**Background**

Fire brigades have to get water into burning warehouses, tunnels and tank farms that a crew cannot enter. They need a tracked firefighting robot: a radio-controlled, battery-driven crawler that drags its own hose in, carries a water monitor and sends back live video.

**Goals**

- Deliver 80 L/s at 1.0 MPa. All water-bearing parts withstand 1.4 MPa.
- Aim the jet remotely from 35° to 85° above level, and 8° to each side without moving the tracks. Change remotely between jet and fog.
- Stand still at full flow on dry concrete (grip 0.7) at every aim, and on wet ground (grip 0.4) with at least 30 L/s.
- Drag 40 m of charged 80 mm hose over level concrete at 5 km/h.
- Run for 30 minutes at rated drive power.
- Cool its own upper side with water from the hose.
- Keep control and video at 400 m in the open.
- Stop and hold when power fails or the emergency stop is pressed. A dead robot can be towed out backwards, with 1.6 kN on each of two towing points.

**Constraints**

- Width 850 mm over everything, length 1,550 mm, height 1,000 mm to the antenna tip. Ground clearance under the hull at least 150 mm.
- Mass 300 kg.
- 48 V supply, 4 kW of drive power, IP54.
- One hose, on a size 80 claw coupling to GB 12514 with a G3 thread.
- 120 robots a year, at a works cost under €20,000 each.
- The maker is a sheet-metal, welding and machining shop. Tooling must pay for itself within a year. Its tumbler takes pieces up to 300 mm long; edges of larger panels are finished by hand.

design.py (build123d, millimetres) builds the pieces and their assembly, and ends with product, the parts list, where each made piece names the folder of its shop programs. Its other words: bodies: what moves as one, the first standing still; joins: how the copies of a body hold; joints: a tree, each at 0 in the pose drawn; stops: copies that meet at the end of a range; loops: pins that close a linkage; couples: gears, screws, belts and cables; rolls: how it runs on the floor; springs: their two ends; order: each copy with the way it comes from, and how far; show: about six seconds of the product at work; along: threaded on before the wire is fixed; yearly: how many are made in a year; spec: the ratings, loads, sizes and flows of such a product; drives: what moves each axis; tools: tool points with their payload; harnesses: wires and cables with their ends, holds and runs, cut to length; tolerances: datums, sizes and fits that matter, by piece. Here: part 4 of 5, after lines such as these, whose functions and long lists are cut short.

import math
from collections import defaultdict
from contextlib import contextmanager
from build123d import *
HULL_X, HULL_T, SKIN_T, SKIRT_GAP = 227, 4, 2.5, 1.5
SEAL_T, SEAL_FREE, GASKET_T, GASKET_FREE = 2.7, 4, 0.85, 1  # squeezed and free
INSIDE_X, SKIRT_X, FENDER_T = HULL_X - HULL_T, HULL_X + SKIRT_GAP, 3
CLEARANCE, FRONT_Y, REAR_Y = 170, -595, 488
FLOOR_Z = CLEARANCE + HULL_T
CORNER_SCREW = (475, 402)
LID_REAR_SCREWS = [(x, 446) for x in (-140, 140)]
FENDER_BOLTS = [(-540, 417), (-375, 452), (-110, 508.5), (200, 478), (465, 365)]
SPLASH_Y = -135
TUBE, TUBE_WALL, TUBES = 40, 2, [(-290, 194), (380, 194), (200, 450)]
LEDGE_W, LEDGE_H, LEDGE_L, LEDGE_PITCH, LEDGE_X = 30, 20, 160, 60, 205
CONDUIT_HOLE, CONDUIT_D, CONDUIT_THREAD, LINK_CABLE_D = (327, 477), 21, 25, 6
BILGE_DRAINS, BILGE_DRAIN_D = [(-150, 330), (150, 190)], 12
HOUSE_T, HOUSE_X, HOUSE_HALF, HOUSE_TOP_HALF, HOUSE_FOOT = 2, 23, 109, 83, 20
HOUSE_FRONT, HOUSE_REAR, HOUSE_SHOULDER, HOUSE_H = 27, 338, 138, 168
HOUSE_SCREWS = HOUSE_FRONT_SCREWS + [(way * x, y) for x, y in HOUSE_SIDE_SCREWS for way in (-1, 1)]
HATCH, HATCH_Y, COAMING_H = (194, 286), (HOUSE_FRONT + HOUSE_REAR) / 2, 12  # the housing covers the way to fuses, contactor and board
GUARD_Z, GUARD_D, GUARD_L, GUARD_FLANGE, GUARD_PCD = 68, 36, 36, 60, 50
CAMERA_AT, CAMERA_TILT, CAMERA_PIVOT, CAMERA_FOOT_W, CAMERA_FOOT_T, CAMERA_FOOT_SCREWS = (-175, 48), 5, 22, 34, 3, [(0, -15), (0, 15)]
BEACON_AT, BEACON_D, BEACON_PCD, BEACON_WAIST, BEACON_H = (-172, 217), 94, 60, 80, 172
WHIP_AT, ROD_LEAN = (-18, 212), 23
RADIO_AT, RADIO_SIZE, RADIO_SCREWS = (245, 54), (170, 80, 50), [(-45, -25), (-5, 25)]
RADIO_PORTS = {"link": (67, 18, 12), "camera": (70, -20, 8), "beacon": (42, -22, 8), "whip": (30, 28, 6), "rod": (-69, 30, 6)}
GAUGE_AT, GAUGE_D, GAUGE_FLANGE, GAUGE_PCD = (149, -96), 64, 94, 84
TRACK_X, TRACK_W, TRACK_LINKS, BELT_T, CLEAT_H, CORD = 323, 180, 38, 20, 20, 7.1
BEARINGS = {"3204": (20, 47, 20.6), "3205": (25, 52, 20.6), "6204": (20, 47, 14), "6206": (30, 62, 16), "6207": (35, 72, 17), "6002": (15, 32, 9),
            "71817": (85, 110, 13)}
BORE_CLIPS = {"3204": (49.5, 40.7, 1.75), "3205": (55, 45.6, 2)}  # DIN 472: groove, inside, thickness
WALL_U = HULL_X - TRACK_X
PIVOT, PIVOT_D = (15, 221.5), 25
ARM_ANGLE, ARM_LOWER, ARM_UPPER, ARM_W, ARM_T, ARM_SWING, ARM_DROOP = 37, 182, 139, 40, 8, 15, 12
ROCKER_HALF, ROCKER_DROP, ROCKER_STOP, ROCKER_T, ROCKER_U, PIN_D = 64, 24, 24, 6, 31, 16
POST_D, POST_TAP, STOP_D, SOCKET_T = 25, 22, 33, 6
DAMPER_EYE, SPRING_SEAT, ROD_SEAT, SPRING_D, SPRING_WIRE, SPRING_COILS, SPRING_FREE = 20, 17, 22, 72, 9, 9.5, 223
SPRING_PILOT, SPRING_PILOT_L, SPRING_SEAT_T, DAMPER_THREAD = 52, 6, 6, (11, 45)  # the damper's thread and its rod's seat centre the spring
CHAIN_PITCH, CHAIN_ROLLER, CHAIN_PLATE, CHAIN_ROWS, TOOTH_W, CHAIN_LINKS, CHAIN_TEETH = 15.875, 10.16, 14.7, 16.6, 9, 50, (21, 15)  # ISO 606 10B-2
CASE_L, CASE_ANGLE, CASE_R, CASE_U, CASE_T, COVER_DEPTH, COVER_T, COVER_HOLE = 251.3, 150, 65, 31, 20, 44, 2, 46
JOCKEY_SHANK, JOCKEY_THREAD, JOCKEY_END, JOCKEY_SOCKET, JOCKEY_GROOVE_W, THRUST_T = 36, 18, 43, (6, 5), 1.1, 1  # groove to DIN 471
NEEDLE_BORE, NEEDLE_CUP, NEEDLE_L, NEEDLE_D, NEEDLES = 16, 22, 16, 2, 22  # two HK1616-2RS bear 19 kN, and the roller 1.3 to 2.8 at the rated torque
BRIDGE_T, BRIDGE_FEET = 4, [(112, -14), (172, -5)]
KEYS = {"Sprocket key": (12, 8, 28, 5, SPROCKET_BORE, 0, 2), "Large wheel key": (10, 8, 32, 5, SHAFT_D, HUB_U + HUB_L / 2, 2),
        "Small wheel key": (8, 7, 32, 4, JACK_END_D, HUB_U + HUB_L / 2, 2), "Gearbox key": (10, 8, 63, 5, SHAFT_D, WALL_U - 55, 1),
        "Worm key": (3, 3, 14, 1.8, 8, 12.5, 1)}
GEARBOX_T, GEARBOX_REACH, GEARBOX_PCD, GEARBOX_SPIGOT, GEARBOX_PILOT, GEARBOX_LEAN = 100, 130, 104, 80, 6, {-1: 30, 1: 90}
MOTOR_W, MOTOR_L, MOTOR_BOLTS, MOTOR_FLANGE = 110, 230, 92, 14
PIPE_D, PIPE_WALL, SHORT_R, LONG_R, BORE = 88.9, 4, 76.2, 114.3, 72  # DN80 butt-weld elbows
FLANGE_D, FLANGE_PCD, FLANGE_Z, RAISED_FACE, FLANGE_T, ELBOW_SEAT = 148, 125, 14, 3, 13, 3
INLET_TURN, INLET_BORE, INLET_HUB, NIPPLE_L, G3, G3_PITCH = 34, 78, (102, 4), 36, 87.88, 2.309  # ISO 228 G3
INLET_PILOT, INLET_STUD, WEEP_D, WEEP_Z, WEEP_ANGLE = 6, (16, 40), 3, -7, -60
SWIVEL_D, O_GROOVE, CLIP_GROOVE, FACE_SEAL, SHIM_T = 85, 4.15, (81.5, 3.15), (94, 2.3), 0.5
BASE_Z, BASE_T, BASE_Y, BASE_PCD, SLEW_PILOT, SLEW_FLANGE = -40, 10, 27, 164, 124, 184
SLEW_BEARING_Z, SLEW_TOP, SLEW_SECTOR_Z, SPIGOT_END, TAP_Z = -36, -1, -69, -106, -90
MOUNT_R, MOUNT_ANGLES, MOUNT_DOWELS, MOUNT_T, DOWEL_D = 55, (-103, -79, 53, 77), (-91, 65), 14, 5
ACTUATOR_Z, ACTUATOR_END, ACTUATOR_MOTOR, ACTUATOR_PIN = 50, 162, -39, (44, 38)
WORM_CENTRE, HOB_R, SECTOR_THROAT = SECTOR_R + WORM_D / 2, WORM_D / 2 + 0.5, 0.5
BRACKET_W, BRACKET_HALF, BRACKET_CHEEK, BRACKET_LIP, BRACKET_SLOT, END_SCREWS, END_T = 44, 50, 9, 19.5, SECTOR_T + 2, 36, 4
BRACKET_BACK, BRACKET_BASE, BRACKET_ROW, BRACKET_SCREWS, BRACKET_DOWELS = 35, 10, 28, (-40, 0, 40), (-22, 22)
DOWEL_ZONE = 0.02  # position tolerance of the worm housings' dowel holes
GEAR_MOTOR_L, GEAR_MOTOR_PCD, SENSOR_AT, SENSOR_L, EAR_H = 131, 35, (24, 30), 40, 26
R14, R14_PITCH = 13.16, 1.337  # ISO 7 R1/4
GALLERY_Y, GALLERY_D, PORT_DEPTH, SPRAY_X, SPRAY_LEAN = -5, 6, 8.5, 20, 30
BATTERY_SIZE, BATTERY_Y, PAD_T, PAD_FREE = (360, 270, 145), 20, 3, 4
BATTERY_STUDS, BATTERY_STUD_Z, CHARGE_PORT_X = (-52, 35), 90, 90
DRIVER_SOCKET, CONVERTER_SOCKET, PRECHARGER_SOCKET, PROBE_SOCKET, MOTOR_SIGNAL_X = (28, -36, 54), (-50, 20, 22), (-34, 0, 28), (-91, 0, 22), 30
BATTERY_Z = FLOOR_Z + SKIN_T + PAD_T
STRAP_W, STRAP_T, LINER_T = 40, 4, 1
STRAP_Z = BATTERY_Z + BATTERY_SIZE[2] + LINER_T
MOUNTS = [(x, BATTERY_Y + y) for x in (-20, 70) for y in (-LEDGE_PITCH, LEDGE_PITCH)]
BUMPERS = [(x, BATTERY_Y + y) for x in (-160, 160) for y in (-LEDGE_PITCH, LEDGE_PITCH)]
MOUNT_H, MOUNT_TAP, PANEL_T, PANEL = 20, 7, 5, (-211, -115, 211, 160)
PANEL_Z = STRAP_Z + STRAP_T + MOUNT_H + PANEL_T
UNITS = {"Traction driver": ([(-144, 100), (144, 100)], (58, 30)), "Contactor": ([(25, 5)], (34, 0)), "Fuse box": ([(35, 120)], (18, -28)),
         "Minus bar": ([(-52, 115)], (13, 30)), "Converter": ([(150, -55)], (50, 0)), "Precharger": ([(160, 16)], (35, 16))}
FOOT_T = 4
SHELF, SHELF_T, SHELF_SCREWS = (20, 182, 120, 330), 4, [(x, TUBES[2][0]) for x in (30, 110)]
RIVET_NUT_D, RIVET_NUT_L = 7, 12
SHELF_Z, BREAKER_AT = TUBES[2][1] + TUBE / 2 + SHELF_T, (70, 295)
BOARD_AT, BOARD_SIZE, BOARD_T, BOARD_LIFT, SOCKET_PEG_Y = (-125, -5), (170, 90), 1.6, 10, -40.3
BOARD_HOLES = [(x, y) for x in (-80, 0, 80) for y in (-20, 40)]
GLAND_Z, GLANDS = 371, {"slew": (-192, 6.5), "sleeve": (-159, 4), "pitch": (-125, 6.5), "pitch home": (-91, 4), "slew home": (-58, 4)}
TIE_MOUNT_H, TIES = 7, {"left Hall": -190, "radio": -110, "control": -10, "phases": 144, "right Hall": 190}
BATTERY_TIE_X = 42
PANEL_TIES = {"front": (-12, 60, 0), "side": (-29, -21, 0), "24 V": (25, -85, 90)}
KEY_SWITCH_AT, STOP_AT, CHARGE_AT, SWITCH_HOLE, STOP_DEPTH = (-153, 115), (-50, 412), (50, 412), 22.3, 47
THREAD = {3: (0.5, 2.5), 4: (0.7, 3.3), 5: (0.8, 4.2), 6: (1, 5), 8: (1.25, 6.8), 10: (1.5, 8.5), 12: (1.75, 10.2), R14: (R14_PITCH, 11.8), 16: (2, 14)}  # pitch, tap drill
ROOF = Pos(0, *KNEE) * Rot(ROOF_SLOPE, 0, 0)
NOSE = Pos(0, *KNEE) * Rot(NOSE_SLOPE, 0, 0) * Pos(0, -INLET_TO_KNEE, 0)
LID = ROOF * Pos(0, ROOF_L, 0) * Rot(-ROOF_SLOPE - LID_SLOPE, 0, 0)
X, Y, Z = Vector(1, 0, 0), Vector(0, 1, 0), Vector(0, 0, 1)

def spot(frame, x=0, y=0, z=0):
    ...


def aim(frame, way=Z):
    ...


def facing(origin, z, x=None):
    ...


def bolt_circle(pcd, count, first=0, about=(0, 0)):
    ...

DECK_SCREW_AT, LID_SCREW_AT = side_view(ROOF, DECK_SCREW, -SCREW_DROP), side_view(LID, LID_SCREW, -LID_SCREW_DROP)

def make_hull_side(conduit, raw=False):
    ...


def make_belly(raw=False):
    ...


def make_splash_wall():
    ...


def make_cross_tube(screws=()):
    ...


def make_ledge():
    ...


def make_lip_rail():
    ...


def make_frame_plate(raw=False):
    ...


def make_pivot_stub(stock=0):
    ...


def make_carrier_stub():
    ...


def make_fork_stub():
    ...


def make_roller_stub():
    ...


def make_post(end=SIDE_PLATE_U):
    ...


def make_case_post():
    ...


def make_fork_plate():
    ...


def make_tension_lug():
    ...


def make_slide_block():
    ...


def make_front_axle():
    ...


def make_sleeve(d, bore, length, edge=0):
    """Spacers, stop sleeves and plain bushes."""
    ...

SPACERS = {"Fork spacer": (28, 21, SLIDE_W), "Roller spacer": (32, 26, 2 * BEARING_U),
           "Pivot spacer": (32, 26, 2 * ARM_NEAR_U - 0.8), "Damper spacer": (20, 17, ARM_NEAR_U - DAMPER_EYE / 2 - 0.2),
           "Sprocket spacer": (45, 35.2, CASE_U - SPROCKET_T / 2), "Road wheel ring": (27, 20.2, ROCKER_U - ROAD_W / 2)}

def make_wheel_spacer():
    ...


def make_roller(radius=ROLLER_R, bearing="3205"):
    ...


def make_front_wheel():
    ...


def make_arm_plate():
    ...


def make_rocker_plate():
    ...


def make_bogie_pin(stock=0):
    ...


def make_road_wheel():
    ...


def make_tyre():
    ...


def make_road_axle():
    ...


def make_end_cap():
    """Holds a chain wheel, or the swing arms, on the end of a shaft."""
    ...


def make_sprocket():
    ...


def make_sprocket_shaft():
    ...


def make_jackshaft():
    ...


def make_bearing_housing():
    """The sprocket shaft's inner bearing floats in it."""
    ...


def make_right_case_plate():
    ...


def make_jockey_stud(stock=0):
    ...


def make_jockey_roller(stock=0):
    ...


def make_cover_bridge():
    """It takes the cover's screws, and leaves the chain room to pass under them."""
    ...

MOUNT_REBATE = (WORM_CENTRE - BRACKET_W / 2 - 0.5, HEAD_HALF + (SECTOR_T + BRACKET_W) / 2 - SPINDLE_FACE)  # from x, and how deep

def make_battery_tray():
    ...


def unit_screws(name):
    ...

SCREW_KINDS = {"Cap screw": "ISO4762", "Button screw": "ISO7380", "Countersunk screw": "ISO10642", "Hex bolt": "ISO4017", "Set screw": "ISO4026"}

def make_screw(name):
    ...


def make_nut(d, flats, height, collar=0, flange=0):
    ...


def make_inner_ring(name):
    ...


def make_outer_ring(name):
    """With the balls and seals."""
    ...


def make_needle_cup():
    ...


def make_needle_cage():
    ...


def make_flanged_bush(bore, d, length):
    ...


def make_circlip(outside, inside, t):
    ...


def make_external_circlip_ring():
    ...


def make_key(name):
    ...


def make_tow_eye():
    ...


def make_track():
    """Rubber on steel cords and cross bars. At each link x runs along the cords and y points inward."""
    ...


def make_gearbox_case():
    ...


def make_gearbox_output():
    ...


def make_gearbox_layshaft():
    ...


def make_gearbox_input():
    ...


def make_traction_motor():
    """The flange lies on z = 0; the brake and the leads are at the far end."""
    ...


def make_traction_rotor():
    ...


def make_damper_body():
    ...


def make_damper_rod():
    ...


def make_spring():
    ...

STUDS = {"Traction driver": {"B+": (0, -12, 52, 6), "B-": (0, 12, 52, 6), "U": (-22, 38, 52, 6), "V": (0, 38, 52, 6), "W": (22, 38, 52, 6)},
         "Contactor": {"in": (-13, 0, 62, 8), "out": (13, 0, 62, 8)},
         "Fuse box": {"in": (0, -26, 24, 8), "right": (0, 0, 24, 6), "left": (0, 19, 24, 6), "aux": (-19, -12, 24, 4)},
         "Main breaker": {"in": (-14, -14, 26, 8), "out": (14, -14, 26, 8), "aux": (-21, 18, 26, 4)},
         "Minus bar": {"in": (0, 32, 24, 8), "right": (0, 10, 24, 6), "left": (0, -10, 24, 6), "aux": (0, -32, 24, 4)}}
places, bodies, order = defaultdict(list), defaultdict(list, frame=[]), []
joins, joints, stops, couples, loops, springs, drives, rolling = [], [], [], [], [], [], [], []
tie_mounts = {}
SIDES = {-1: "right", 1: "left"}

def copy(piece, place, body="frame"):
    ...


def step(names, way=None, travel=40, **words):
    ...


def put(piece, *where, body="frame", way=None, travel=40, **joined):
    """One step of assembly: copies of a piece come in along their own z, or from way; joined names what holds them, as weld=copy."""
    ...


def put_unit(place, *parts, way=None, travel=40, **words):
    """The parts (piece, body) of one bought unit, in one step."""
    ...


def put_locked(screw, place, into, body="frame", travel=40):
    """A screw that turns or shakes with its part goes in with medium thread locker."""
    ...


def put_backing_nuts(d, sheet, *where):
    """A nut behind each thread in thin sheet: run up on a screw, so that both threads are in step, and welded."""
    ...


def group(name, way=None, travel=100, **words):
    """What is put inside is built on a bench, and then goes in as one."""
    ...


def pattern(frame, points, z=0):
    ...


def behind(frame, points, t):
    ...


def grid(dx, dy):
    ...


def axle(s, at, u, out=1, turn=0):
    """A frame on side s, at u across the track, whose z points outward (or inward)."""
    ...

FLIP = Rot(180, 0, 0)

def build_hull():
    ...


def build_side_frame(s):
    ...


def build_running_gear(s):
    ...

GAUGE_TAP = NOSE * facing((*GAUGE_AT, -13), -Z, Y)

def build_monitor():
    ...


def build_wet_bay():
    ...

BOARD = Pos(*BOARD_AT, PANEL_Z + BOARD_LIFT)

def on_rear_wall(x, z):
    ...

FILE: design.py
def build_electrics():
    for piece, at in (("Stop button", STOP_AT), ("Charging socket", CHARGE_AT)):
        put(piece, on_rear_wall(*at), travel=50)
        put("Panel nut M22", on_rear_wall(*at) * FLIP * Pos(0, 0, HULL_T))
    put("Stop contacts", on_rear_wall(*STOP_AT), way=-Y, travel=10)
    put("Conduit gland", axle(-1, CONDUIT_HOLE, WALL_U))
    put("Gland nut M25", axle(-1, CONDUIT_HOLE, WALL_U - HULL_T, -1))
    put("Bilge drain", *pattern(Pos(), BILGE_DRAINS, CLEARANCE), way=-Z, snap="Belly-1")
    for name, x in TIES.items():
        tie_mounts[name] = put("Tie mount", Pos(x, TUBES[2][0], TUBES[2][1] + TUBE / 2), glue="Upper cross tube-1")
    tie_mounts["battery"] = put("Tie mount", facing((BATTERY_TIE_X, TUBES[2][0] - TUBE / 2, TUBES[2][1]), -Y, X), glue="Upper cross tube-1")
    put("Battery pad", Pos(0, BATTERY_Y, BATTERY_Z - PAD_T), travel=400, glue="Battery tray-1")
    put("Battery", Pos(0, BATTERY_Y, BATTERY_Z), travel=400)
    mounts = {}
    for k, end in enumerate(("front", "rear")):
        with group(f"{end} strap", Z, 400):
            strap = put("Battery strap", Pos(0, MOUNTS[k][1]) * Rot(0, 0, -90))
            for at in MOUNTS[k::2]:
                mounts[at] = put("Rubber mount", Pos(*at, STRAP_Z + STRAP_T))
                put_locked("Countersunk screw M5x10", Pos(*at, STRAP_Z) * FLIP, mounts[at])
            put("Strap liner", Pos(0, MOUNTS[k][1], STRAP_Z) * FLIP, glue=strap)
            put("Bumper", *pattern(Pos(), BUMPERS[k::2], STRAP_Z + STRAP_T), glue=strap)
    put("Cap screw M10x20", *pattern(Pos(0, BATTERY_Y), grid(2 * LEDGE_X, 2 * LEDGE_PITCH), FLOOR_Z + LEDGE_H + STRAP_T))
    with group("electronics", path=[Z * 60, Y * 12, Z * 200]):
        put("Electronics plate", Pos(0, 0, PANEL_Z))
        for piece, (middles, _) in UNITS.items():
            put(piece, *pattern(Pos(), middles, PANEL_Z))
            put("Cap screw M5x10", *pattern(Pos(), unit_screws(piece), PANEL_Z + FOOT_T))
        for name, (x, y, turn) in PANEL_TIES.items():
            tie_mounts[name] = put("Tie mount", Location((x, y, PANEL_Z), turn), glue="Electronics plate-1")
        put("Board standoff", *pattern(BOARD, BOARD_HOLES, -BOARD_LIFT))
        put("Controller board", BOARD)
        put("Button screw M3x6", *pattern(BOARD, BOARD_HOLES, BOARD_T))
    for at, mount in mounts.items():
        put("Washer M5", Pos(*at, PANEL_Z))
        put_locked("Cap screw M5x12", Pos(*at, PANEL_Z + 1), mount)
    put("Rivet nut M5", *behind(Pos(0, 0, SHELF_Z), SHELF_SCREWS, SHELF_T), way=Z, crimp="Upper cross tube-1")
    with group("breaker", Z):
        put("Breaker shelf", Pos(0, 0, SHELF_Z))
        put("Main breaker", Pos(*BREAKER_AT, SHELF_Z))
        put("Cap screw M5x10", *pattern(Pos(), unit_screws("Main breaker"), SHELF_Z + FOOT_T))
    put("Cap screw M5x16", *pattern(Pos(), SHELF_SCREWS, SHELF_Z))


HOUSE = ROOF * Pos(HOUSE_X, 0, GASKET_T)
RADIO = HOUSE * facing((GASKET_T - HOUSE_HALF, *RADIO_AT), X, Y)
GUARD = HOUSE * facing((0, HOUSE_FRONT - HOUSE_T, GUARD_Z), -Y, X)
CAMERA = ROOF * Pos(*CAMERA_AT, CAMERA_PIVOT) * Rot(CAMERA_TILT, 0, 0)
BEACON, WHIP = ROOF * Pos(*BEACON_AT, GASKET_T), ROOF * Pos(*WHIP_AT, GASKET_T + HOUSE_H + HOUSE_T)
KEY_SWITCH = LID * Pos(*KEY_SWITCH_AT, SKIN_T)


def build_top():
    with group("deck", aim(NOSE), 250):
        deck, gauge, foot = put("Deck", Pos()), NOSE * Pos(*GAUGE_AT), ROOF * Pos(*CAMERA_AT)
        put_backing_nuts(5, deck, *behind(HOUSE, HOUSE_SCREWS, GASKET_T + SKIN_T), *behind(foot, CAMERA_FOOT_SCREWS, SKIN_T))
        hatch = ROOF * Pos(HOUSE_X, HATCH_Y)
        put("Coaming", hatch * Rot(0, 0, 180), weld=[deck, put("Coaming", hatch, weld=deck)])
        case, dial, needle = put_unit(gauge, ("Gauge", "frame"), ("Gauge dial", "frame"), ("Gauge needle", "frame"))
        joins.extend([[dial, case, "press"], [needle, dial, "press"]])
        put("Button screw M3x8", *pattern(gauge, bolt_circle(GAUGE_PCD, 3, 90), 2))
        put("Nut M3", *behind(gauge, bolt_circle(GAUGE_PCD, 3, 90), SKIN_T))
        put("Elbow fitting", GAUGE_TAP)
        put("Housing gasket", HOUSE * Pos(0, 0, -GASKET_T))
        with group("housing", aim(ROOF), 60):
            top = put("Housing top", HOUSE)
            put("Left housing side", HOUSE, way=X, weld=top)
            put("Right housing side", HOUSE, way=-X, weld=top)
            put_backing_nuts(4, top, *behind(GUARD, bolt_circle(GUARD_PCD, 4), HOUSE_T))
            put("Temperature probe", GUARD)
            put("Thin nut M8", GUARD * FLIP * Pos(0, 0, HOUSE_T))
            put("Probe guard", GUARD)
            put("Cap screw M4x10", *pattern(GUARD, bolt_circle(GUARD_PCD, 4), 4))
            put("Radio gasket", RADIO)
            put("Radio", RADIO)
            put("Button screw M5x10", *behind(RADIO, RADIO_SCREWS, GASKET_T + HOUSE_T))
        put("Button screw M5x10", *pattern(HOUSE, HOUSE_SCREWS, HOUSE_T))
        put("Rod antenna", RADIO * Pos(*RADIO_PORTS["rod"][:2], -4) * Rot(0, 180, ROD_LEAN), travel=10)
        put("Whip antenna", WHIP, magnet=top)
        put("Beacon gasket", BEACON * Pos(0, 0, -GASKET_T), travel=10)
        put_unit(BEACON, ("Beacon base", "frame"), ("Beacon dome", "frame"), way=-X)
        put("Button screw M5x10", *behind(BEACON, bolt_circle(BEACON_PCD, 3), GASKET_T + SKIN_T))
        put("Camera foot", foot)
        put("Button screw M5x10", *pattern(foot, CAMERA_FOOT_SCREWS, CAMERA_FOOT_T))
        put_unit(CAMERA, ("Camera", "frame"), ("Camera hood", "frame"), ("Camera window", "frame"))
        for way in (-1, 1):
            put("Button screw M6x12", foot * facing((way * (CAMERA_FOOT_W / 2 + CAMERA_FOOT_T), 0, CAMERA_PIVOT), X * way), travel=20)
    with group("lid", aim(LID), 80):
        lid = put("Rear lid", Pos())
        put("Lap seal", LID, way=-aim(LID), glue=lid)
        put("Key switch", KEY_SWITCH, travel=50)
        put("Panel nut M22", KEY_SWITCH * FLIP * Pos(0, 0, SKIN_T))
    put("Button screw M6x16", *[on_rear_wall(*at) * Pos(0, 0, SKIN_T) for at in LID_REAR_SCREWS])
    for s, side in SIDES.items():  # at each screw, shims are pushed up from below to fill the skirts' clearance
        put("Skirt shim", *[axle(s, at, WALL_U, 1, 90) for at in (*FENDER_BOLTS[:3], DECK_SCREW_AT, LID_SCREW_AT)], way=-Z, travel=28)
        put("Button screw M6x16", *[axle(s, at, SKIRT_X + SKIN_T - TRACK_X) for at in (DECK_SCREW_AT, LID_SCREW_AT)])
        put("Button screw M6x12", axle(s, CORNER_SCREW, WALL_U))
        put("Fender washer", *[axle(s, at, WALL_U) for at in FENDER_BOLTS[3:]])
        put(f"{side.title()} fender", Pos(), way=X * s)
        put("Button screw M8x20", *[axle(s, at, SKIRT_X + SKIN_T + FENDER_T - TRACK_X) for at in FENDER_BOLTS])
    put("O-ring 88x3", NOSE * Pos(0, 0, FLANGE_Z - FACE_SEAL[1] / 2))
    flange_at = NOSE * Pos(0, 0, FLANGE_Z) * Rot(0, 0, 30)
    under_elbow, *others = pattern(flange_at, bolt_circle(FLANGE_PCD, 6), FLANGE_T)
    put_locked("Inlet stud", under_elbow * Pos(0, 0, SLEW_TOP - FLANGE_Z - FLANGE_T), "Slew housing-1")
    with group("inlet", aim(flange_at)):
        flange = put("Inlet flange", flange_at)
        elbow = put("Inlet elbow", INLET, weld=flange)
        put("Inlet nipple", INLET_END, weld=elbow)
        put("Coupling", INLET_END)
    put("Cap screw M8x45", *others, travel=46)
    step([copy("Inlet nut", under_elbow)], path=[aim(flange_at) * 13, aim(flange_at, X) * 40])  # a ring spanner reaches it under the elbow


INLET = NOSE * Pos(0, 0, FLANGE_Z + ELBOW_SEAT) * Rot(0, 0, INLET_TURN)
INLET_END = INLET * facing((LONG_R, 0, LONG_R), X, Y)

build_hull()
for s in SIDES:
    build_side_frame(s)
for s in SIDES:
    build_running_gear(s)
build_wet_bay()
build_monitor()
build_electrics()
put("Deck seal", Pos(), glue=["Right hull side-1", "Left hull side-1"])
build_top()



# Rails:  48 V, 92 A    battery > 125 A main breaker, which also isolates > contactor > a 60 A fuse for each traction driver; return by the minus bar
#         48 V, 6 A     the breaker's 7.5 A outlet > key switch > converter, and key switch > stop button > precharger
#         48 V, 1 A     precharger > 3 A fuse > the drivers' capacitors; at nine tenths of the battery's voltage it closes the contactor
#         48 V, 15 A    charging socket > the battery's fused charging port
#         24 V, 8 A     converter > controller board J1; 13 A for the moment in which all three drives of the monitor stall
#         12 V, 2 A     controller board J9 > radio, which feeds the camera and the beacon
#         5 V, 1 A      controller board > encoders;  3.3 V on the board only
# Traction motors, Hall sensors, brakes: their traction drivers, by the motor harnesses; the drivers hang on CAN at J7 and J8
# Slew and pitch motors with encoders: bridges U5 and U7, J2 and J4;  sleeve actuator: bridge U6, J3
# Home switches: inputs at J5 and J6; each of them, and each encoder, has a self-resetting fuse of its own
# Temperature probe and camera: the radio, which reaches the board by RS-485 at J9
# Stop button: one contact drops precharger and contactor, and so sets the brakes; the other, at J10, puts the three bridges
# to sleep, and drops the relay that feeds them and the drivers' enable lines at J7 and J8

harnesses = []
CUT_LENGTHS = {
    "Battery plus": [172, 132], "Battery minus": [130], "Breaker to contactor": [300], "Contactor to fuses": [82], "Right driver plus": [103],
    "Right driver minus": [190], "Right motor phases": [350, 110, 110, 110], "Right Hall and brake": [380, 175], "Right CAN": [300],
    "Left driver plus": [190], "Left driver minus": [83], "Left motor phases": [91, 84, 80, 84], "Left Hall and brake": [175, 175], "Left CAN": [105],
    "Charging": [355], "24 V supply": [70, 175], "Key and stop": [155, 200, 120, 180, 140, 105, 50, 100, 90, 160, 100, 240], "Slew cable": [86, 87],
    "Sleeve cable": [440, 100], "Pitch cable": [425, 87], "Pitch home cable": [345, 90], "Slew home cable": [105, 90], "Radio link": [345, 210, 285],
    "Camera lead": [295], "Beacon lead": [80], "Probe lead": [145], "Whip lead": [0], "Feed hose": [145], "Gauge hose": [420],
}


def end_on(name, by, frame, at=(0, 0, 0), out=Z, **words):
    return {"on": name, "by": by, "at": spot(frame, *at), "out": aim(frame, out), **words}


def place_of(name):
    piece, _, number = name.rpartition("-")
    return places[piece][int(number) - 1]


def end_at(name, by, at, out=Z, **words):
    return end_on(name, by, place_of(name), at, out, **words)


def stud(name, terminal, out):
    *at, d = STUDS[name.rpartition("-")[0]][terminal]
    return end_at(name, f"ring M{d}", at, out, row=Z)


def on_board(ref, **words):
    return {"board": "Controller board-1", "ref": ref, "keyed": "by its label and the length of its cable", **words}


def radio_port(name, by):
    return end_at("Radio-1", by, (*RADIO_PORTS[name][:2], -10), -Z)


def tie(name, bundle):
    mount = tie_mounts[name]
    return {"tie": mount, "at": spot(place_of(mount), z=TIE_MOUNT_H + bundle / 2), "along": aim(place_of(mount), Y)}


def harness(name, ends, *runs, after="Cap screw M5x16-1", **words):
    """A run is ends, holds and points in turn, with its cover first if it has one. Its free lengths stand in CUT_LENGTHS."""
    lengths, laid = iter(CUT_LENGTHS[name]), []
    for run in runs:
        cover, (first, *rest) = (run[0], run[1:]) if isinstance(run[0], dict) else ({}, run)
        via = [first, next(lengths)]
        for item in rest[:-1]:
            via += [item, next(lengths)] if isinstance(item, str) else [item]
        laid.append({"via": [*via, rest[-1]], **cover})
    harnesses.append({"name": name, **({"after": after} if after else {}), "ends": ends, "runs": laid, **words})


def link(name, a, b, net, size, amps, *way):
    harness(name, {"a": a, "b": b}, ["a", *way, "b"], wires=[[net, "a.1", "b.1", size, amps]])


def cable(name, a, b, kind, d, *way, cores=(), amps=None, dressed=False, sleeved=False, **words):
    """A sleeved cable wears a silicone-glass heat sleeve up to its last hold."""
    details = {"cores": [[net, str(pin), str(pin), colour, load] for pin, (net, colour, load) in enumerate(cores, 1)], "amps": amps}
    runs = [[{"cover": "sleeve"}, "a", *way], [way[-1], "b"]] if sleeved else [[{"dressed": dressed}, "a", *way, "b"]]
    harness(name, {"a": a, "b": b}, *runs, cables=[{"kind": kind, "d": d, "from": "a", "to": "b", **{k: v for k, v in details.items() if v}}], **words)


def wire_power():
    minus, plus = [end_at("Battery-1", "ring M8", (x, BATTERY_SIZE[1] / 2 + 5, BATTERY_STUD_Z), row=Y) for x in BATTERY_STUDS]
    harness("Battery plus", {"a": plus, "b": stud("Main breaker-1", "in", -Y)},  # ahead of the breaker: sleeved, and tied clear of the electronics plate
            [{"cover": "red sleeve"}, "a", (38, 185, 360), "tie", (50, 190, 495), "b"], holds={"tie": tie("battery", 9.5)},
            wires=[["BAT+", "a.1", "b.1", "25 mm2 red silicone", 92]])
    link("Battery minus", minus, stud("Minus bar-1", "in", Y), "BAT-", "25 mm2 black silicone", 92, (-52, 180, 315), (-52, 188, 355))
    link("Breaker to contactor", stud("Main breaker-1", "out", -Y), stud("Contactor-1", "in", Y), "FUSED+", "25 mm2 red silicone", 92, (74, 170, 498), (30, 100, 450))
    link("Contactor to fuses", stud("Contactor-1", "out", Y), stud("Fuse box-1", "in", -Y), "DRIVE+", "25 mm2 red silicone", 92)
    for s, side in SIDES.items():  # each motor ends on the far side of the hull, and takes the driver there
        motor, driver = f"Traction motor-{1 + (s > 0)}", f"Traction driver-{2 - (s > 0)}"
        link(f"{side.title()} driver plus", stud("Fuse box-1", side, X * -s), stud(driver, "B+", X * s), f"{side} DRIVE+", "16 mm2 red silicone", 46,
             *([(84, 104, 402)] if s < 0 else [(-22, 134, 402), (-62, 96, 418)]))
        link(f"{side.title()} driver minus", stud("Minus bar-1", side, X * -s), stud(driver, "B-", X * s), "BAT-", "16 mm2 black silicone", 46,
             (35, 128, 412) if s < 0 else (-90, 110, 405))
        ends = {"motor": end_at(motor, "lead", (0, 0, MOTOR_L)), **{phase: stud(driver, phase, Y) for phase in "UVW"}}
        clamp, way = (tie("phases", 14), [(150, 399, 360), (150, 370, 455), (146, 290, 480)]) if s < 0 else ({"at": (-144, 225, 400), "along": Y}, [(-142, 270, 396)])
        harness(f"{side.title()} motor phases", ends, [{"cover": "braid"}, "motor", *way, "tie"], *[["tie", phase] for phase in "UVW"], holds={"tie": clamp},
                wires=[[f"{side} {phase}", f"motor.{k}", f"{phase}.1", f"10 mm2 {colour} silicone", 38] for k, (phase, colour) in enumerate(zip("UVW", ("yellow", "green", "blue")), 1)])
        way = [(175, 425, 370), (190, 380, 462), (190, 290, 470)] if s < 0 else [(-160, 284, 432), (-186, 250, 468)]
        cable(f"{side.title()} Hall and brake", end_at(motor, "lead", (MOTOR_SIGNAL_X, 0, MOTOR_L)), end_at(driver, "Micro-Fit 2x4", (-s * DRIVER_SOCKET[0], *DRIVER_SOCKET[1:]), row=X),
              "7x0.34 cable", 6.5, *way, "tie", (-s * 184, 110, 472), holds={"tie": tie(f"{side} Hall", 7)},
              cores=[(f"{side} {net}", colour, amps) for net, colour, amps in (("Hall 5V", "red", 0.05), ("Hall 0V", "black", 0.05), ("Hall A", "yellow", 0.01),
                     ("Hall B", "green", 0.01), ("Hall C", "blue", 0.01), ("brake+", "brown", 0.6), ("brake-", "white", 0.6))])
        harness(f"{side.title()} CAN", {"a": on_board("J8" if s < 0 else "J7"), "b": end_at(driver, "Micro-Fit 2x2", (s * DRIVER_SOCKET[0], *DRIVER_SOCKET[1:]), row=X)},
                [{"cover": "twisted"}, "a", *([(-70, 32, 435), (90, 60, 445)] if s < 0 else [(-118, 42, 432)]), "b"],
                wires=[[net, f"a.{k}", f"b.{k}", f"AWG22 {colour}", 0.05] for k, (net, colour) in enumerate((("CANH", "yellow"), ("CANL", "green"), ("GND", "black"), ("RUN", "grey")), 1)])
    harness("Charging", {"a": end_at("Charging socket-1", "solder", (0, 0, -24), -Z, row=X, pitch=8),
                         "b": end_at("Battery-1", "XT60", (CHARGE_PORT_X, BATTERY_SIZE[1] / 2 + 18, BATTERY_STUD_Z), Y, row=X)},
            [{"cover": "sleeve"}, "a", (60, 410, 410), (70, 365, 396), (75, 345, 358), (80, 312, 305), (88, 245, 272), "b"],
            wires=[["CHARGE+", "a.1", "b.1", "2.5 mm2 red", 15], ["CHARGE-", "a.2", "b.2", "2.5 mm2 black", 15]])
    harness("24 V supply", {"a": end_at("Converter-1", "Mini-Fit 2x1", (CONVERTER_SOCKET[0], -CONVERTER_SOCKET[1], CONVERTER_SOCKET[2]), -X, keyed="by its label"), "b": on_board("J1")},
            [{"cover": "sleeve"}, "a", "tie", (-35, -75, 385), (-47, -30, 412), "b"], holds={"tie": tie("24 V", 6)},
            wires=[["VIN", "a.1", "b.1", "AWG16 red", 8], ["GND", "a.2", "b.2", "AWG16 black", 8]])
    ends = {"breaker": stud("Main breaker-1", "aux", -X), "fuse": stud("Fuse box-1", "aux", -Y), "minus": stud("Minus bar-1", "aux", X),
            "coil": end_at("Contactor-1", "Mini-Fit 2x1", (0, -34, 26), -Y, keyed="by its label"), "precharger": end_at("Precharger-1", "Mini-Fit 2x3", PRECHARGER_SOCKET, -X, row=Y),
            "converter": end_at("Converter-1", "Mini-Fit 2x1", CONVERTER_SOCKET, -X, keyed="by its label"), "board": on_board("J10"),
            "key": end_at("Key switch-1", "ferrule", (0, 0, -36), -Z, row=X, pitch=8), "stop": end_at("Stop contacts-1", "ferrule", (0, 0, -STOP_DEPTH), -Z, row=X, pitch=4.5)}
    holds = {"tie": tie("control", 9), "rear": {"at": (-40, 345, 470), "along": Y}, "front": tie("front", 9), "side": tie("side", 7)}
    harness("Key and stop", ends, [{"cover": "braid"}, "rear", "tie", (-10, 150, 460), (-12, 100, 390), "front"], ["rear", (-42, 395, 425), "stop"], ["rear", (-90, 385, 455), (-140, 368, 432), "key"],
            ["rear", (-25, 375, 478), (0, 345, 492), "breaker"], ["front", (-2, 36, 368), (14, 55, 374), "fuse"], ["front", (-22, 82, 373), "minus"], ["front", (-28, 30, 390), (-48, 27, 403), "board"],
            ["front", (-26, 15, 367), "side"], ["side", (5, -66, 371), (60, -52, 373), "converter"], ["side", (5, -60, 380), "coil"],
            [{"cover": "sleeve"}, "side", (5, -72, 392), (62, -40, 394), (80, 8, 386), "precharger"], holds=holds,
            wires=[["CONTROL+", "breaker.1", "key.1", "1 mm2 red", 5], ["KEY+", "key.2", "converter.1", "1 mm2 orange", 4.7], ["KEY+", "key.2", "stop.1", "1 mm2 orange", 0.2],
                   ["STOP+", "stop.2", "precharger.1", "1 mm2 violet", 0.2], ["BAT-", "precharger.2", "minus.1", "1 mm2 black", 0.2], ["PRECHARGE", "precharger.3", "fuse.1", "1 mm2 brown", 1],
                   ["COIL+", "precharger.4", "coil.1", "1 mm2 yellow", 0.2], ["COIL-", "precharger.5", "coil.2", "1 mm2 blue", 0.2], ["BAT-", "converter.2", "minus.1", "1 mm2 black", 4.7],
                   ["AUX", "board.1", "stop.3", "0.5 mm2 white", 0.04], ["RUN", "stop.4", "board.2", "0.5 mm2 grey", 0.04]])


def wire_monitor():
    def motor(axis, amps=2.7):
        return [(f"{axis}_M1", "red", amps), (f"{axis}_5V", "brown", 0.02), ("GND", "blue", 0.02), (f"{axis}_M2", "black", amps), (f"{axis}_A", "yellow", 0.01), (f"{axis}_B", "green", 0.01)]

    def switch(axis):
        return [(f"{axis}_24V", "brown", 0.02), ("GND", "blue", 0.02), (f"{axis}_SWITCH", "black", 0.01)]
    tail = (0, 24, 7 - GEAR_MOTOR_L)
    for name, ref, gland, unit, kind, cores, way in (
            ("slew", "J2", "Gland 6.5-1", end_at("Gear motor-1", "lead", tail, Y), "6x0.5 robot cable", motor("SLEW"), []),
            ("sleeve", "J3", "Gland 4-1", end_at("Actuator-1", "lead", (0, ACTUATOR_MOTOR, ACTUATOR_Z), -Z), "2x0.34 robot cable", motor("SLEEVE", 1)[::3],
             [(-104, -450, 360), (-140, -360, 330), (-159, -250, 358)]),
            ("pitch", "J4", "Gland 6.5-2", end_at("Gear motor-2", "lead", tail, Y), "6x0.5 robot cable", motor("PITCH"), [(-45, -392, 212), (-112, -325, 275), (-125, -215, 360)]),
            ("pitch home", "J5", "Gland 4-2", end_at("Home switch-2", "lead", (0, 0, SENSOR_L)), "3x0.14 robot cable", switch("PITCH"),
             [(-55, -398, 340), (-88, -330, 345), (-91, -250, 364)]),
            ("slew home", "J6", "Gland 4-3", end_at("Home switch-1", "lead", (0, 0, SENSOR_L)), "3x0.14 robot cable", switch("SLEW"), [(-42, -200, 362)])):
        x, d = GLANDS[name]
        cable(f"{name.capitalize()} cable", unit, on_board(ref, out=-Y, fitted_in_place=True), kind, d, *way, "gland", cores=cores, sleeved=bool(way),
              holds={"gland": {"by": gland, "at": (x, SPLASH_Y - 7, GLAND_Z), "along": Y}})


def wire_roof():
    # An adhesive-lined shrink boot shuts the upper end of the conduit; it is left undrawn
    harness("Radio link", {"a": {**radio_port("link", "M12 4"), "after": "@deck"}, "b": on_board("J9", fitted_in_place=True)},
            [{"cover": "conduit 17"}, "a", (-215, 240, 608), (-292, 272, 552), (-290, 320, 492), "gland"], ["gland", (-170, 315, 485), (-112, 250, 478), "tie", (-150, 70, 490), (-185, 28, 440), "b"],
            holds={"gland": {"by": "Conduit gland-1", "at": place_of("Conduit gland-1").position, "along": X}, "tie": tie("radio", 6)},
            cables=[{"kind": "2x2x0.5 twisted-pair cable", "d": LINK_CABLE_D, "from": "a", "to": "b",
                     "cores": [["+12V", "1", "1", "brown", 1.6], ["GND", "3", "2", "blue", 1.6], ["RS485_A", "2", "3", "white", 0.05], ["RS485_B", "4", "4", "black", 0.05]]}])
    cable("Camera lead", end_at("Camera-1", "lead", (0, 72, 55), Y), radio_port("camera", "M8 4"), "4x0.25 cable", 4.5,
          (-195, 72, 595), (-212, 140, 572), (-200, 215, 572), amps=0.5, after="Camera-1")
    cable("Beacon lead", end_at("Beacon base-1", "lead", (0, 17, 30), Y), radio_port("beacon", "M8 3"), "3x0.25 cable", 4, amps=0.5, after="Camera-1")
    cable("Probe lead", end_at("Temperature probe-1", "lead", (0, 0, -30), -Z), end_at("Radio-1", "JST XH 2", PROBE_SOCKET, -X), "2x0.14 cable", 3.2, amps=0.01, after="Radio-1")
    cable("Whip lead", end_at("Whip antenna-1", "lead", (17, 0, 4), X), radio_port("whip", "SMA"), "coax RG174", 2.8,
          (48, 175, 725), (84, 262, 725), (80, 296, 725), (50, 297, 725), (20, 254, 725), (-30, 190, 722), (-105, 188, 700), (-140, 194, 650), amps=0.1, dressed=True, after="Camera-1")


def lay_hoses():
    spray_tap, gauge_tap, feed, gauge = [end_at(f"Elbow fitting-{k}", "fitting", (20, 0, 8), X) for k in (1, 2, 3, 4)]
    cable("Feed hose", spray_tap, feed, "PA hose 6x4", 6, spot(NOSE, -55, -90, -88), after="@manifold")
    cable("Gauge hose", gauge_tap, gauge, "PA hose 6x4", 6, *[spot(NOSE, *at) for at in ((80, 80, -98), (120, 135, -75), (145, 130, -30), (149, 60, -20))], after="@monitor")


wire_power()
wire_monitor()
wire_roof()
lay_hoses()

# ---------------------------------------------------------------- parts list

RED, WHITE, BLACK, GREY = "#e4202c paint", "#e6eaee paint", "#1c1c1e paint", "#55585c paint"
DARK_ALU, GOLD = "#1c1c1e anodised aluminium", "#e0c52e anodised aluminium"
S235, S355, ALU, INOX, BRONZE, ALLOY = "mild steel S235", "structural steel S355", "aluminium 6061-T6", "stainless steel 304", "phosphor bronze", "alloy steel 42CrMo4"
pieces = {}


def made(material, finish, *names, **words):
    pieces.update({name: {"folder": name.lower().replace(" ", "_"), "material": material, "finish": finish, **words} for name in names})

def bought(name, sold_as, material=None, finish=None, grams=None, threads=None, **words):
    details = {"material": material, "finish": finish, "grams": grams, "threads": threads}
    pieces[name] = {"bought": sold_as, **{word: value for word, value in details.items() if value}, **words}


def thread(d, z0, z1, *places, pitch=None, male=False):
    return [{"male": male, "d": d, "pitch": pitch or THREAD[d][0], "from": [x, y, z0], "to": [x, y, z1]} for x, y in places or [(0, 0)]]


made(S235, RED, "Belly", "Right hull side", "Left hull side", "Splash wall", "Cross tube", "Upper cross tube", "Ledge", "Lip rail", "Battery tray", "Deck", "Coaming", "Rear lid",
     "Left fender", "Right fender", "Housing top", "Left housing side", "Right housing side")
made(S235, WHITE, "Side plate", "Post socket", "Cover face", "Cover band", "Camera foot")
made(S355, GREY, "Frame plate", "Fork plate", "Tension lug", "Fork stub", "Carrier stub", "Roller stub", "Post", "Case post")
made(S355, BLACK, "Monitor plate", "Pitch mount", "Slew stop")
made(S235, BLACK, "End cap", "Slew motor plate", "Pitch motor plate", "Bearing plate", "Battery strap", "Breaker shelf")
made(S235, "zinc steel", "Slide block", "Cover bridge", "Wheel spacer", *SPACERS)
made(ALLOY, "zinc steel", "Front axle", "Road axle", "Sprocket shaft", "Jackshaft")
made("case-hardening steel 16MnCr5", "blackened steel", "Jockey stud", "Jockey roller")
made("steel C45", BLACK, "Sprocket")
made("spring steel", BLACK, "Spring")
made(ALU, DARK_ALU, "Front wheel", "Top roller", "Road wheel", "Bearing housing", "Worm housing", "Manifold")
made(ALU, "aluminium", "Arm plate", "Rocker plate")
made(ALU, WHITE, "Left case plate", "Right case plate")
made(ALU, RED, "Probe guard", "Slew housing")
made(ALU, GOLD, "Nozzle head", "Barrel", "Baffle", "Pattern sleeve", "Sleeve lug")
made("aluminium 5052-H32", "aluminium", "Electronics plate")
made(INOX, RED, "Seal flange", "Inlet flange", "Inlet nipple", "Slew spigot", "Drain boss", "Riser pipe", "Pitch spindle")
made(INOX, "stainless steel", "Spider", "Stem")
made("stainless steel 420", "stainless steel", "Worm", "Pivot stub", "Bogie pin")
made(BRONZE, "bronze", "Worm sector", "Head bush")
made("rubber NR", "black rubber", "Tyre")
made("foam", "black rubber", "Battery pad")
made("rubber EPDM", "black rubber", "Housing gasket", "Radio gasket", "Beacon gasket")
made("FR4", "green", "Controller board")

bought("Track", "flame-retardant rubber track 180 x 72 x 38 with steel cords and cross bars", "rubber", "black rubber", 18000)
bought("Chain", f"roller chain 10B-2, duplex, with straight side plates, {CHAIN_LINKS} pitches", "steel", "grey steel", 1460)
for size, teeth, grams in zip(("Large", "Small"), CHAIN_TEETH, (1350, 620)):
    width, *_, d, _, _ = KEYS[f"{size} wheel key"]
    bought(f"{size} chain wheel", f"sprocket 10B-2, {teeth} hardened teeth, bore {d}, two keyways {width}", "steel C45", "steel", grams)
GEARBOX = "two-stage flat helical gearbox 20:1, 250 N m, lip-sealed hollow shaft 35, for a 110 motor flange"
bought("Gearbox case", GEARBOX, "aluminium", "#3d5a80 paint", 4300,
       thread(10, 0, -22, *bolt_circle(GEARBOX_PCD, 6, 30)) + thread(8, -GEARBOX_T, 18 - GEARBOX_T, *[(GEARBOX_REACH + x, y) for x, y in grid(MOTOR_BOLTS, MOTOR_BOLTS)]))
bought("Gearbox output", GEARBOX, "steel", "steel", 2400)
bought("Gearbox layshaft", GEARBOX, "steel", "steel", 1100)
bought("Gearbox input", GEARBOX, "steel", "steel", 300)
MOTOR = "brushless motor 48 V 2 kW, 6.4 N m, 3000 to 4500 rpm, 110 flange, with Hall sensors and 8 N m spring-applied brake with a latching hand release, IP54"
bought("Traction motor", MOTOR, "aluminium", BLACK, 6200)
bought("Traction rotor", MOTOR, "steel", "steel", 2250)
DAMPER = "oil damper for a coil-over spring, 222 between eyes, stroke 95"
bought("Damper body", DAMPER, "steel", BLACK, 690, thread(SPRING_PILOT, *DAMPER_THREAD, pitch=1.5, male=True))
bought("Damper rod", DAMPER, "steel", "chrome", 400)
bought("Spring collar", "spring seat ring nut M52x1.5", "aluminium", DARK_ALU, 32, thread(SPRING_PILOT, 0, SPRING_SEAT_T, pitch=1.5))
GEAR_MOTOR = "planetary gear motor 42 mm, 24 V, 2.7 A, 105 rpm, 4 N m, shaft 8 with a keyseat, encoder, sealed IP67, with its cable"
bought("Gear motor", GEAR_MOTOR, "steel", "blackened steel", 700, thread(4, 0, -8, *bolt_circle(GEAR_MOTOR_PCD, 4, 45)))
bought("Gear motor shaft", GEAR_MOTOR, "steel C45", "steel", 12)
bought("Home switch", "inductive proximity switch M8x1, 2 mm on all metals, 24 V, NPN, IP67", "stainless steel", "stainless steel", 15, thread(8, 0, SENSOR_L - 5, pitch=1, male=True))
ACTUATOR = "electric linear actuator 24 V, 500 N, 8 mm/s, stroke 40, IP66, with end switches"
bought("Actuator", ACTUATOR, "aluminium", "aluminium", 650)
bought("Actuator cap", ACTUATOR, "PA6", "black plastic", 15)
bought("Actuator rod", ACTUATOR, "aluminium", "aluminium", 90)
for size, grams in (("3204", 160), ("3205", 180), ("6204", 106), ("6206", 200), ("6207", 290), ("6002", 30), ("71817", 270)):
    steel = "stainless steel 420" if size in ("6002", "71817") else "bearing steel"
    build = {"3204": "double-row", "3205": "double-row", "71817": "angular-contact"}.get(size, "deep-groove")
    kind = f"sealed {build} ball bearing {size}-2RS, {' x '.join(map(str, BEARINGS[size]))}, {steel}"
    bought(f"Bearing {size} inner ring", kind, steel, "steel", round(0.3 * grams))
    bought(f"Bearing {size} outer ring", kind, steel, "blackened steel", round(0.7 * grams))
bought("Arm bush", "self-lubricating flanged bronze bush 25 x 28 x 10, with graphite pockets", "bronze", "bronze", 17)
bought("Rocker bush", "self-lubricating flanged bronze bush 16 x 20 x 8, with graphite pockets", "bronze", "bronze", 12)
NEEDLE_BEARING = "sealed drawn cup needle bearing HK1616-2RS, 16 x 22 x 16"
bought("Needle bearing cup", NEEDLE_BEARING, "case-hardened sheet steel", "steel", 9)
bought("Needle bearing cage", NEEDLE_BEARING, "bearing steel", "steel", 5)
bought("Thrust washer", "hardened thrust washer AS1629, 16 x 29 x 1", "spring steel", "steel", 3.6)
bought("Circlip 16", "shaft circlip DIN 471 16 x 1, groove 15.2 x 1.1", "spring steel", "blackened spring steel", 0.8)
for size, (seat, _, t) in BORE_CLIPS.items():
    bore = BEARINGS[size][1]
    bought(f"Circlip {bore}", f"bore circlip DIN 472 {bore} x {t}, groove {seat} x {t + 0.1:g}", "spring steel", "blackened spring steel", 4 * t)
bought("Circlip 85", "shaft circlip DIN 471 85 x 3, groove 81.5 x 3.15", "stainless spring steel", "stainless steel", 36)
O_RINGS = {f"O-ring {bore}x{cord}": (bore, cord) for bore, cord in ((80, 3), (82, 2), (84, 3), (84, 3.5), (88, 3))}
for name in O_RINGS:
    bought(name, name.replace("O-ring", "ORING"), "rubber EPDM")
bought("Stop sleeve", "rubber tube 25 x 33, 120 long", "rubber NR", "black rubber", 50)
bought("Short elbow", "butt-weld elbow DN80 90 degrees, short radius, 88.9 x 4", INOX, RED, 1010)
bought("Drain elbow", "butt-weld elbow DN80 90 degrees, short radius, 88.9 x 4, drilled 20 for a drain boss", INOX, RED, 1000)
bought("Inlet elbow", "butt-weld elbow DN80 90 degrees, long radius, 88.9 x 4", INOX, RED, 1510)
bought("Coupling", "fire hose coupling KY80 to GB 12514, G3 female, with its gaskets", "aluminium", "aluminium", 600, thread(G3, 14, NIPPLE_L, pitch=G3_PITCH))
bought("Elbow fitting", "swivel elbow hose fitting R1/4 for 6 mm tube, 25 bar", "brass", "nickel", 30, thread(R14, 0, -8, male=True))
bought("Spray head", f"tongue flat-fan spray nozzle R1/4, 4 L/min at 1 MPa, fan 120 degrees, deflected {SPRAY_LEAN}, with a strainer", "brass", "brass", 18, thread(R14, 0, -7, male=True))
bought("Drain valve", "automatic ball-drip drain valve R1/4, shuts above 0.5 bar, 25 bar", "brass", "nickel", 70, thread(R14, 0, -8, male=True))
GAUGE = "back-entry pressure gauge 63 with front flange, 0 to 25 bar, Rp1/4"
bought("Gauge", GAUGE, "stainless steel", "stainless steel", 190, thread(R14, -13, -4))
bought("Gauge dial", GAUGE, "aluminium", WHITE, 8)
bought("Gauge needle", GAUGE, "aluminium", BLACK, 0.3)
CAMERA_UNIT = "infrared video camera 12 V 6 W, IP66, with sun hood"
bought("Camera", CAMERA_UNIT, "aluminium", WHITE, 900, [{"male": False, "d": 6, "pitch": 1, "from": [-CAMERA_FOOT_W / 2, 0, 0], "to": [CAMERA_FOOT_W / 2, 0, 0]}])
bought("Camera hood", CAMERA_UNIT, "aluminium", WHITE, 220)
bought("Camera window", CAMERA_UNIT, "glass", "#231a1e plastic", 30)
BEACON_UNIT = "flashing LED beacon 12 V 5 W, red, IP65"
bought("Beacon base", BEACON_UNIT, "ABS", "black plastic", 230, thread(5, 0, 10, *bolt_circle(BEACON_PCD, 3)))
bought("Beacon dome", BEACON_UNIT, "PC", "#8c0a18 plastic", 90)
bought("Radio", "radio data and video transceiver 12 V 8 W, 500 m, RS-485, with camera, lamp and probe ports, its outer sockets IP67", "aluminium", DARK_ALU, 700,
       thread(5, 0, 10, *RADIO_SCREWS) + thread(6, -3, -10, RADIO_PORTS["rod"][:2], pitch=0.7, male=True))
bought("Rod antenna", "rod antenna 2.4 GHz with swivel SMA plug", "ABS", "black plastic", 35, thread(6, 0, 7, pitch=0.7))
bought("Whip antenna", "whip antenna 433 MHz on a magnet base", "steel", BLACK, 55)
bought("Temperature probe", "screw-in temperature probe Pt1000, M8x1", "stainless steel", "stainless steel", 14, thread(8, 0, -8, pitch=1, male=True))
bought("Key switch", "flush panel key switch 22 mm, 1 NO, 60 V DC 10 A, IP65", "zinc alloy", "chrome", 60, thread(22, 0, -16, pitch=1.5, male=True))
STOP = "emergency stop button 22 mm, 40 mm head, twist release, 2 NC, IP65"
bought("Stop button", STOP, "PA6", "red plastic", 28, thread(22, 0, -13, pitch=1.5, male=True))
bought("Stop contacts", STOP, "PA6", "grey plastic", 28)
bought("Charging socket", "sealed charging socket 22 mm with cap, 2 pins, 60 V 15 A", "PA6", "black plastic", 30, thread(22, 0, -14, pitch=1.5, male=True))
bought("Panel nut M22", "panel nut M22x1.5", "PA6", "grey plastic", 3, thread(22, 0, 5, pitch=1.5))
bought("Battery", "lithium battery 48 V 60 Ah in a steel case with two folding handles, with BMS protection, thermistors and a fused charging port", "steel", "#24407a paint", 24000)
bought("Traction driver", "brushless motor driver 48 V 50 A (100 A peak), CAN, with enable and Hall inputs and brake output, potted", "aluminium", "aluminium", 1100)
bought("Contactor", "sealed DC contactor 150 A, 48 V coil with suppressor", "PBT", "black plastic", 400)
bought("Main breaker", "switchable DC circuit breaker 125 A, 58 V, with a 7.5 A fused outlet, IP67", "PBT", "black plastic", 190)
bought("Precharger", "precharge unit 48 V, 50 ohm, that feeds the contactor's coil once the load is charged", "aluminium", "aluminium", 130)
bought("Fuse box", "three-way fuse holder 58 V with fuses 60 A, 60 A and 3 A", "PBT", "black plastic", 140)
bought("Minus bar", "insulated busbar 150 A with four studs", "PBT", "black plastic", 130)
bought("Converter", "DC-DC converter 48 V to 24 V 15 A", "aluminium", "aluminium", 420)
bought("Rubber mount", "rubber buffer mount 20 x 20 M5, two tapped holes", "rubber NR", "black rubber", 15, thread(5, 0, MOUNT_TAP) + thread(5, MOUNT_H - MOUNT_TAP, MOUNT_H))
bought("Bumper", "self-adhesive rubber bumper 25 x 20.5", "rubber NR", "black rubber", 9)
bought("Flow ring", "spacer ring 10.5 x 16 x 3", "stainless steel", "stainless steel", 2.7)
bought("Grease nipple", "grease nipple DIN 71412 A M6", "stainless steel", "stainless steel", 3, thread(6, 0, -5, male=True))
bought("Shim ring", "shim ring 85 x 94 x 0.5, from a set in steps of 0.05", "stainless steel", "stainless steel", 5)
bought("Board standoff", "hexagon standoff M3 x 10, male-female", "brass", "nickel", 2, thread(3, 0, -5, male=True) + thread(3, BOARD_LIFT - 6, BOARD_LIFT))
bought("Cover standoff", "hexagon standoff M5 x 40, male-female", "steel", "zinc steel", 17,
       thread(5, 0, -BRIDGE_T, male=True) + thread(5, COVER_DEPTH - BRIDGE_T - 12, COVER_DEPTH - BRIDGE_T))
for cable in (4, 6.5):
    bought(f"Gland {cable}", f"cable gland M16 x 1.5 for {cable} mm cable, nylon, IP68", "PA6", "black plastic", 7, thread(16, 0, -8, pitch=1.5, male=True))
bought("Tie mount", "self-adhesive cable tie mount 25 x 25", "PA6", "black plastic", 1.8)
bought("Conduit gland", "conduit fitting M25 x 1.5 with a strain-relief insert for 6 mm cable, sealing on 21 mm conduit, nylon, IP68", "PA6", "light grey plastic", 14, thread(CONDUIT_THREAD, 0, -11, pitch=1.5, male=True))
bought("Gland nut M25", "gland lock nut M25x1.5", "PA6", "light grey plastic", 3, thread(CONDUIT_THREAD, 0, 6, pitch=1.5))
bought("Bilge drain", "snap-in rubber umbrella drain valve for a 12 hole in 4 sheet", "rubber EPDM", "black rubber", 1.3)
bought("Deck seal", "self-adhesive EPDM sponge strip 4 x 4, 3.2 m", "foam", "black rubber", 15)
bought("Lap seal", "self-adhesive EPDM sponge strip 4 x 4, 0.45 m", "foam", "black rubber", 2)
bought("Strap liner", "self-adhesive solid EPDM strip 40 x 1, 340 long", "rubber EPDM", "black rubber", 16)
bought("Skirt shim", "slotted shim 25 x 25 x 1.5, from a set of 0.5 to 2.5", "stainless steel", "stainless steel", 6)
bought("Tow eye", "eye bolt DIN580 M12, zinc-plated", "forged steel C15E", "zinc steel", 165, thread(12, 0, -20.5, male=True))
bought("Fender washer", "thick washer 8.4 x 20 x 4", "steel", "zinc steel", 8)
bought("Large washer M10", "large washer 10.5 x 30 x 2.5", "steel", "zinc steel", 12)
bought("Inlet stud", "stud DIN 835 M8 x 40", "stainless steel", "stainless steel", 20, thread(8, 0, -INLET_STUD[0], male=True) + thread(8, INLET_STUD[1] - 22, INLET_STUD[1], male=True))
bought("Inlet nut", "ISO4032 M8", finish="black zinc steel")
for size in ("5x16", "5x20", "8x20"):
    bought(f"Dowel {size}", f"ISO2338 {size}", "stainless steel", "stainless steel")
bought("Washer M5", "ISO7089 M5")
bought("Washer M10", "ISO7089 M10", "stainless steel", "stainless steel")
for name, (width, height, length, *_) in KEYS.items():
    bought(name, f"square-ended parallel key DIN6885 B {width} x {height} x {length}, steel C45", "steel C45", "steel")
bought("Lock nut M16", "flange lock nut DIN 6926 M16", "steel", "zinc steel", 52, thread(16, 0, 14))
bought("Lock nut M12", "ISO7040 M12")
bought("Lock nut M10", "ISO7040 M10")
bought("Rivet nut M5", "flush knurled rivet nut M5, 7 x 12", "steel", "zinc steel", 1.8, thread(5, 0, RIVET_NUT_L))
bought("Thin nut M16", "ISO4035 M16")
bought("Nut M3", "ISO4032 M3")
bought("Nut M5", "closed-end flange weld nut M5", "steel", RED, 3.5, thread(5, 0, 7))
for d in (4, 6, 8):
    bought(f"Nut M{d}", f"ISO4032 M{d}", finish=RED)
bought("Thin nut M8", "ISO4035 M8x1", "stainless steel", "stainless steel")
for name in places:
    kind, _, size = name.rpartition(" ")
    if kind in SCREW_KINDS:
        dark = name in ("Button screw M10x20", "Cap screw M8x45") or kind == "Countersunk screw"
        bought(name, f"{SCREW_KINDS[kind]} {size}", None if dark else "stainless steel", "black zinc steel" if dark else "stainless steel")

# The pitch mount is screwed to the welded spindle, both dowel holes are reamed through the two with a long reamer, and they stay a pair.
# The worm housings stay interchangeable: their dowel holes, and those of their bases, are reamed in one bushed jig.
tolerances = {"together": [["Pitch spindle", "Pitch mount"]]}
for piece, row in (("Worm housing", [(-BRACKET_ROW, (BRACKET_W - BRACKET_BASE) / 2, z) for z in BRACKET_DOWELS]),
                   ("Monitor plate", [(x, WORM_CENTRE + BRACKET_ROW, BASE_T / 2) for x in BRACKET_DOWELS]),
                   ("Pitch mount", [(WORM_CENTRE + BRACKET_ROW, y, (MOUNT_REBATE[1] + MOUNT_T) / 2) for y in BRACKET_DOWELS])):
    tolerances[piece] = {"general": "ISO 2768-mK", "features": [{"at": at, "d": DOWEL_D, "size": "H7", "position": DOWEL_ZONE, "ra": 0.8} for at in row]}


def placed(piece, shape):
    return [place * shape for place in places[piece]]


if __name__ == "__main__":
    assembly = Compound(children=[
        *placed("Belly", make_belly()),  # Belly
        *placed("Right hull side", make_hull_side(conduit=True)),  # Right hull side
        *placed("Cross tube", make_cross_tube()),  # Cross tube
        *placed("Upper cross tube", make_cross_tube(SHELF_SCREWS)),  # Upper cross tube
        *placed("Splash wall", make_splash_wall()),  # Splash wall
        *placed("Left hull side", make_hull_side(conduit=False)),  # Left hull side
        *placed("Ledge", make_ledge()),  # Ledge
        *placed("Nut M8", make_nut(8, 13, 6.8)),  # Nut M8
        *placed("Nut M6", make_nut(6, 10, 5.2)),  # Nut M6
        *placed("Lip rail", make_lip_rail()),  # Lip rail
        *placed("Battery tray", make_battery_tray()),  # Battery tray
        *placed("Tow eye", make_tow_eye()),  # Tow eye
        *placed("Lock nut M12", make_nut(12, 18, 10.8, 14.4)),  # Lock nut M12
        *placed("Frame plate", make_frame_plate()),  # Frame plate
        *placed("Fork stub", make_fork_stub()),  # Fork stub
        *placed("Fork plate", make_fork_plate()),  # Fork plate
        *placed("Tension lug", make_tension_lug()),  # Tension lug
        *placed("Carrier stub", make_carrier_stub()),  # Carrier stub
        *placed("Pivot stub", make_pivot_stub()),  # Pivot stub
        *placed("Cap screw M8x16", make_screw("Cap screw M8x16")),  # Cap screw M8x16
        *placed("Roller stub", make_roller_stub()),  # Roller stub
        *placed("Post", make_post()),  # Post
        *placed("Case post", make_case_post()),  # Case post
        *placed("Cap screw M8x12", make_screw("Cap screw M8x12")),  # Cap screw M8x12
        *placed("Gearbox output", make_gearbox_output()),  # Gearbox output
        *placed("Gearbox layshaft", make_gearbox_layshaft()),  # Gearbox layshaft
        *placed("Gearbox input", make_gearbox_input()),  # Gearbox input
        *placed("Gearbox case", make_gearbox_case()),  # Gearbox case
        *placed("Traction motor", make_traction_motor()),  # Traction motor
        *placed("Traction rotor", make_traction_rotor()),  # Traction rotor
        *placed("Cap screw M8x30", make_screw("Cap screw M8x30")),  # Cap screw M8x30
        *placed("Cap screw M10x30", make_screw("Cap screw M10x30")),  # Cap screw M10x30
        *placed("Jackshaft", make_jackshaft()),  # Jackshaft
        *placed("Gearbox key", make_key("Gearbox key")),  # Gearbox key
        *placed("Bearing housing", make_bearing_housing()),  # Bearing housing
        *placed("Cap screw M8x25", make_screw("Cap screw M8x25")),  # Cap screw M8x25
        *placed("Sprocket shaft", make_sprocket_shaft()),  # Sprocket shaft
        *placed("Bearing 6207 inner ring", make_inner_ring("6207")),  # Bearing 6207 inner ring
        *placed("Bearing 6207 outer ring", make_outer_ring("6207")),  # Bearing 6207 outer ring
        *placed("Sprocket key", make_key("Sprocket key")),  # Sprocket key
        *placed("Fork spacer", make_sleeve(*SPACERS["Fork spacer"])),  # Fork spacer
        *placed("Front wheel", make_front_wheel()),  # Front wheel
        *placed("Bearing 3204 inner ring", make_inner_ring("3204")),  # Bearing 3204 inner ring
        *placed("Bearing 3204 outer ring", make_outer_ring("3204")),  # Bearing 3204 outer ring
        *placed("Circlip 47", make_circlip(*BORE_CLIPS["3204"])),  # Circlip 47
        *placed("Wheel spacer", make_wheel_spacer()),  # Wheel spacer
        *placed("Lock nut M16", make_nut(16, 24, 15, 19.1, 34.5)),  # Lock nut M16
        *placed("Front axle", make_front_axle()),  # Front axle
        *placed("Slide block", make_slide_block()),  # Slide block
        *placed("Top roller", make_roller()),  # Top roller
        *placed("Bearing 3205 inner ring", make_inner_ring("3205")),  # Bearing 3205 inner ring
        *placed("Bearing 3205 outer ring", make_outer_ring("3205")),  # Bearing 3205 outer ring
        *placed("Circlip 52", make_circlip(*BORE_CLIPS["3205"])),  # Circlip 52
        *placed("Roller spacer", make_sleeve(*SPACERS["Roller spacer"])),  # Roller spacer
        *placed("Stop sleeve", make_sleeve(STOP_D, POST_D + 0.1, 120)),  # Stop sleeve
        *placed("Rocker plate", make_rocker_plate()),  # Rocker plate
        *placed("Rocker bush", make_flanged_bush(PIN_D, PIN_D + 4, ROCKER_T)),  # Rocker bush
        *placed("Road wheel", make_road_wheel()),  # Road wheel
        *placed("Tyre", make_tyre()),  # Tyre
        *placed("Road axle", make_road_axle()),  # Road axle
        *placed("Bearing 6204 inner ring", make_inner_ring("6204")),  # Bearing 6204 inner ring
        *placed("Bearing 6204 outer ring", make_outer_ring("6204")),  # Bearing 6204 outer ring
        *placed("Road wheel ring", make_sleeve(*SPACERS["Road wheel ring"])),  # Road wheel ring
        *placed("Button screw M10x20", make_screw("Button screw M10x20")),  # Button screw M10x20
        *placed("Bogie pin", make_bogie_pin()),  # Bogie pin
        *placed("Arm plate", make_arm_plate()),  # Arm plate
        *placed("Arm bush", make_flanged_bush(PIVOT_D, PIVOT_D + 3, ARM_T)),  # Arm bush
        *placed("Pivot spacer", make_sleeve(*SPACERS["Pivot spacer"])),  # Pivot spacer
        *placed("Damper body", make_damper_body()),  # Damper body
        *placed("Damper rod", make_damper_rod()),  # Damper rod
        *placed("Spring", make_spring()),  # Spring
        *placed("Spring collar", make_sleeve(SPRING_D, SPRING_PILOT, SPRING_SEAT_T, 0.5)),  # Spring collar
        *placed("Damper spacer", make_sleeve(*SPACERS["Damper spacer"])),  # Damper spacer
        *placed("End cap", make_end_cap()),  # End cap
        *placed("Countersunk screw M10x25", make_screw("Countersunk screw M10x25")),  # Countersunk screw M10x25
        *placed("Sprocket", make_sprocket()),  # Sprocket
        *placed("Track", make_track()),  # Track
        *placed("Sprocket spacer", make_sleeve(*SPACERS["Sprocket spacer"])),  # Sprocket spacer
        *placed("Right case plate", make_right_case_plate()),  # Right case plate
        *placed("Bearing 6206 inner ring", make_inner_ring("6206")),  # Bearing 6206 inner ring
        *placed("Bearing 6206 outer ring", make_outer_ring("6206")),  # Bearing 6206 outer ring
        *placed("Jockey stud", make_jockey_stud()),  # Jockey stud
        *placed("Large washer M10", make_sleeve(30, 10.5, 2.5)),  # Large washer M10
        *placed("Lock nut M10", make_nut(10, 16, 8.4, 11.4)),  # Lock nut M10
        *placed("Jockey roller", make_jockey_roller()),  # Jockey roller
        *placed("Needle bearing cup", make_needle_cup()),  # Needle bearing cup
        *placed("Needle bearing cage", make_needle_cage()),  # Needle bearing cage
        *placed("Thrust washer", make_sleeve(29, NEEDLE_BORE + 0.1, THRUST_T)),  # Thrust washer
        *placed("Circlip 16", make_external_circlip_ring()),  # Circlip 16
        *placed("Cover bridge", make_cover_bridge()),  # Cover bridge
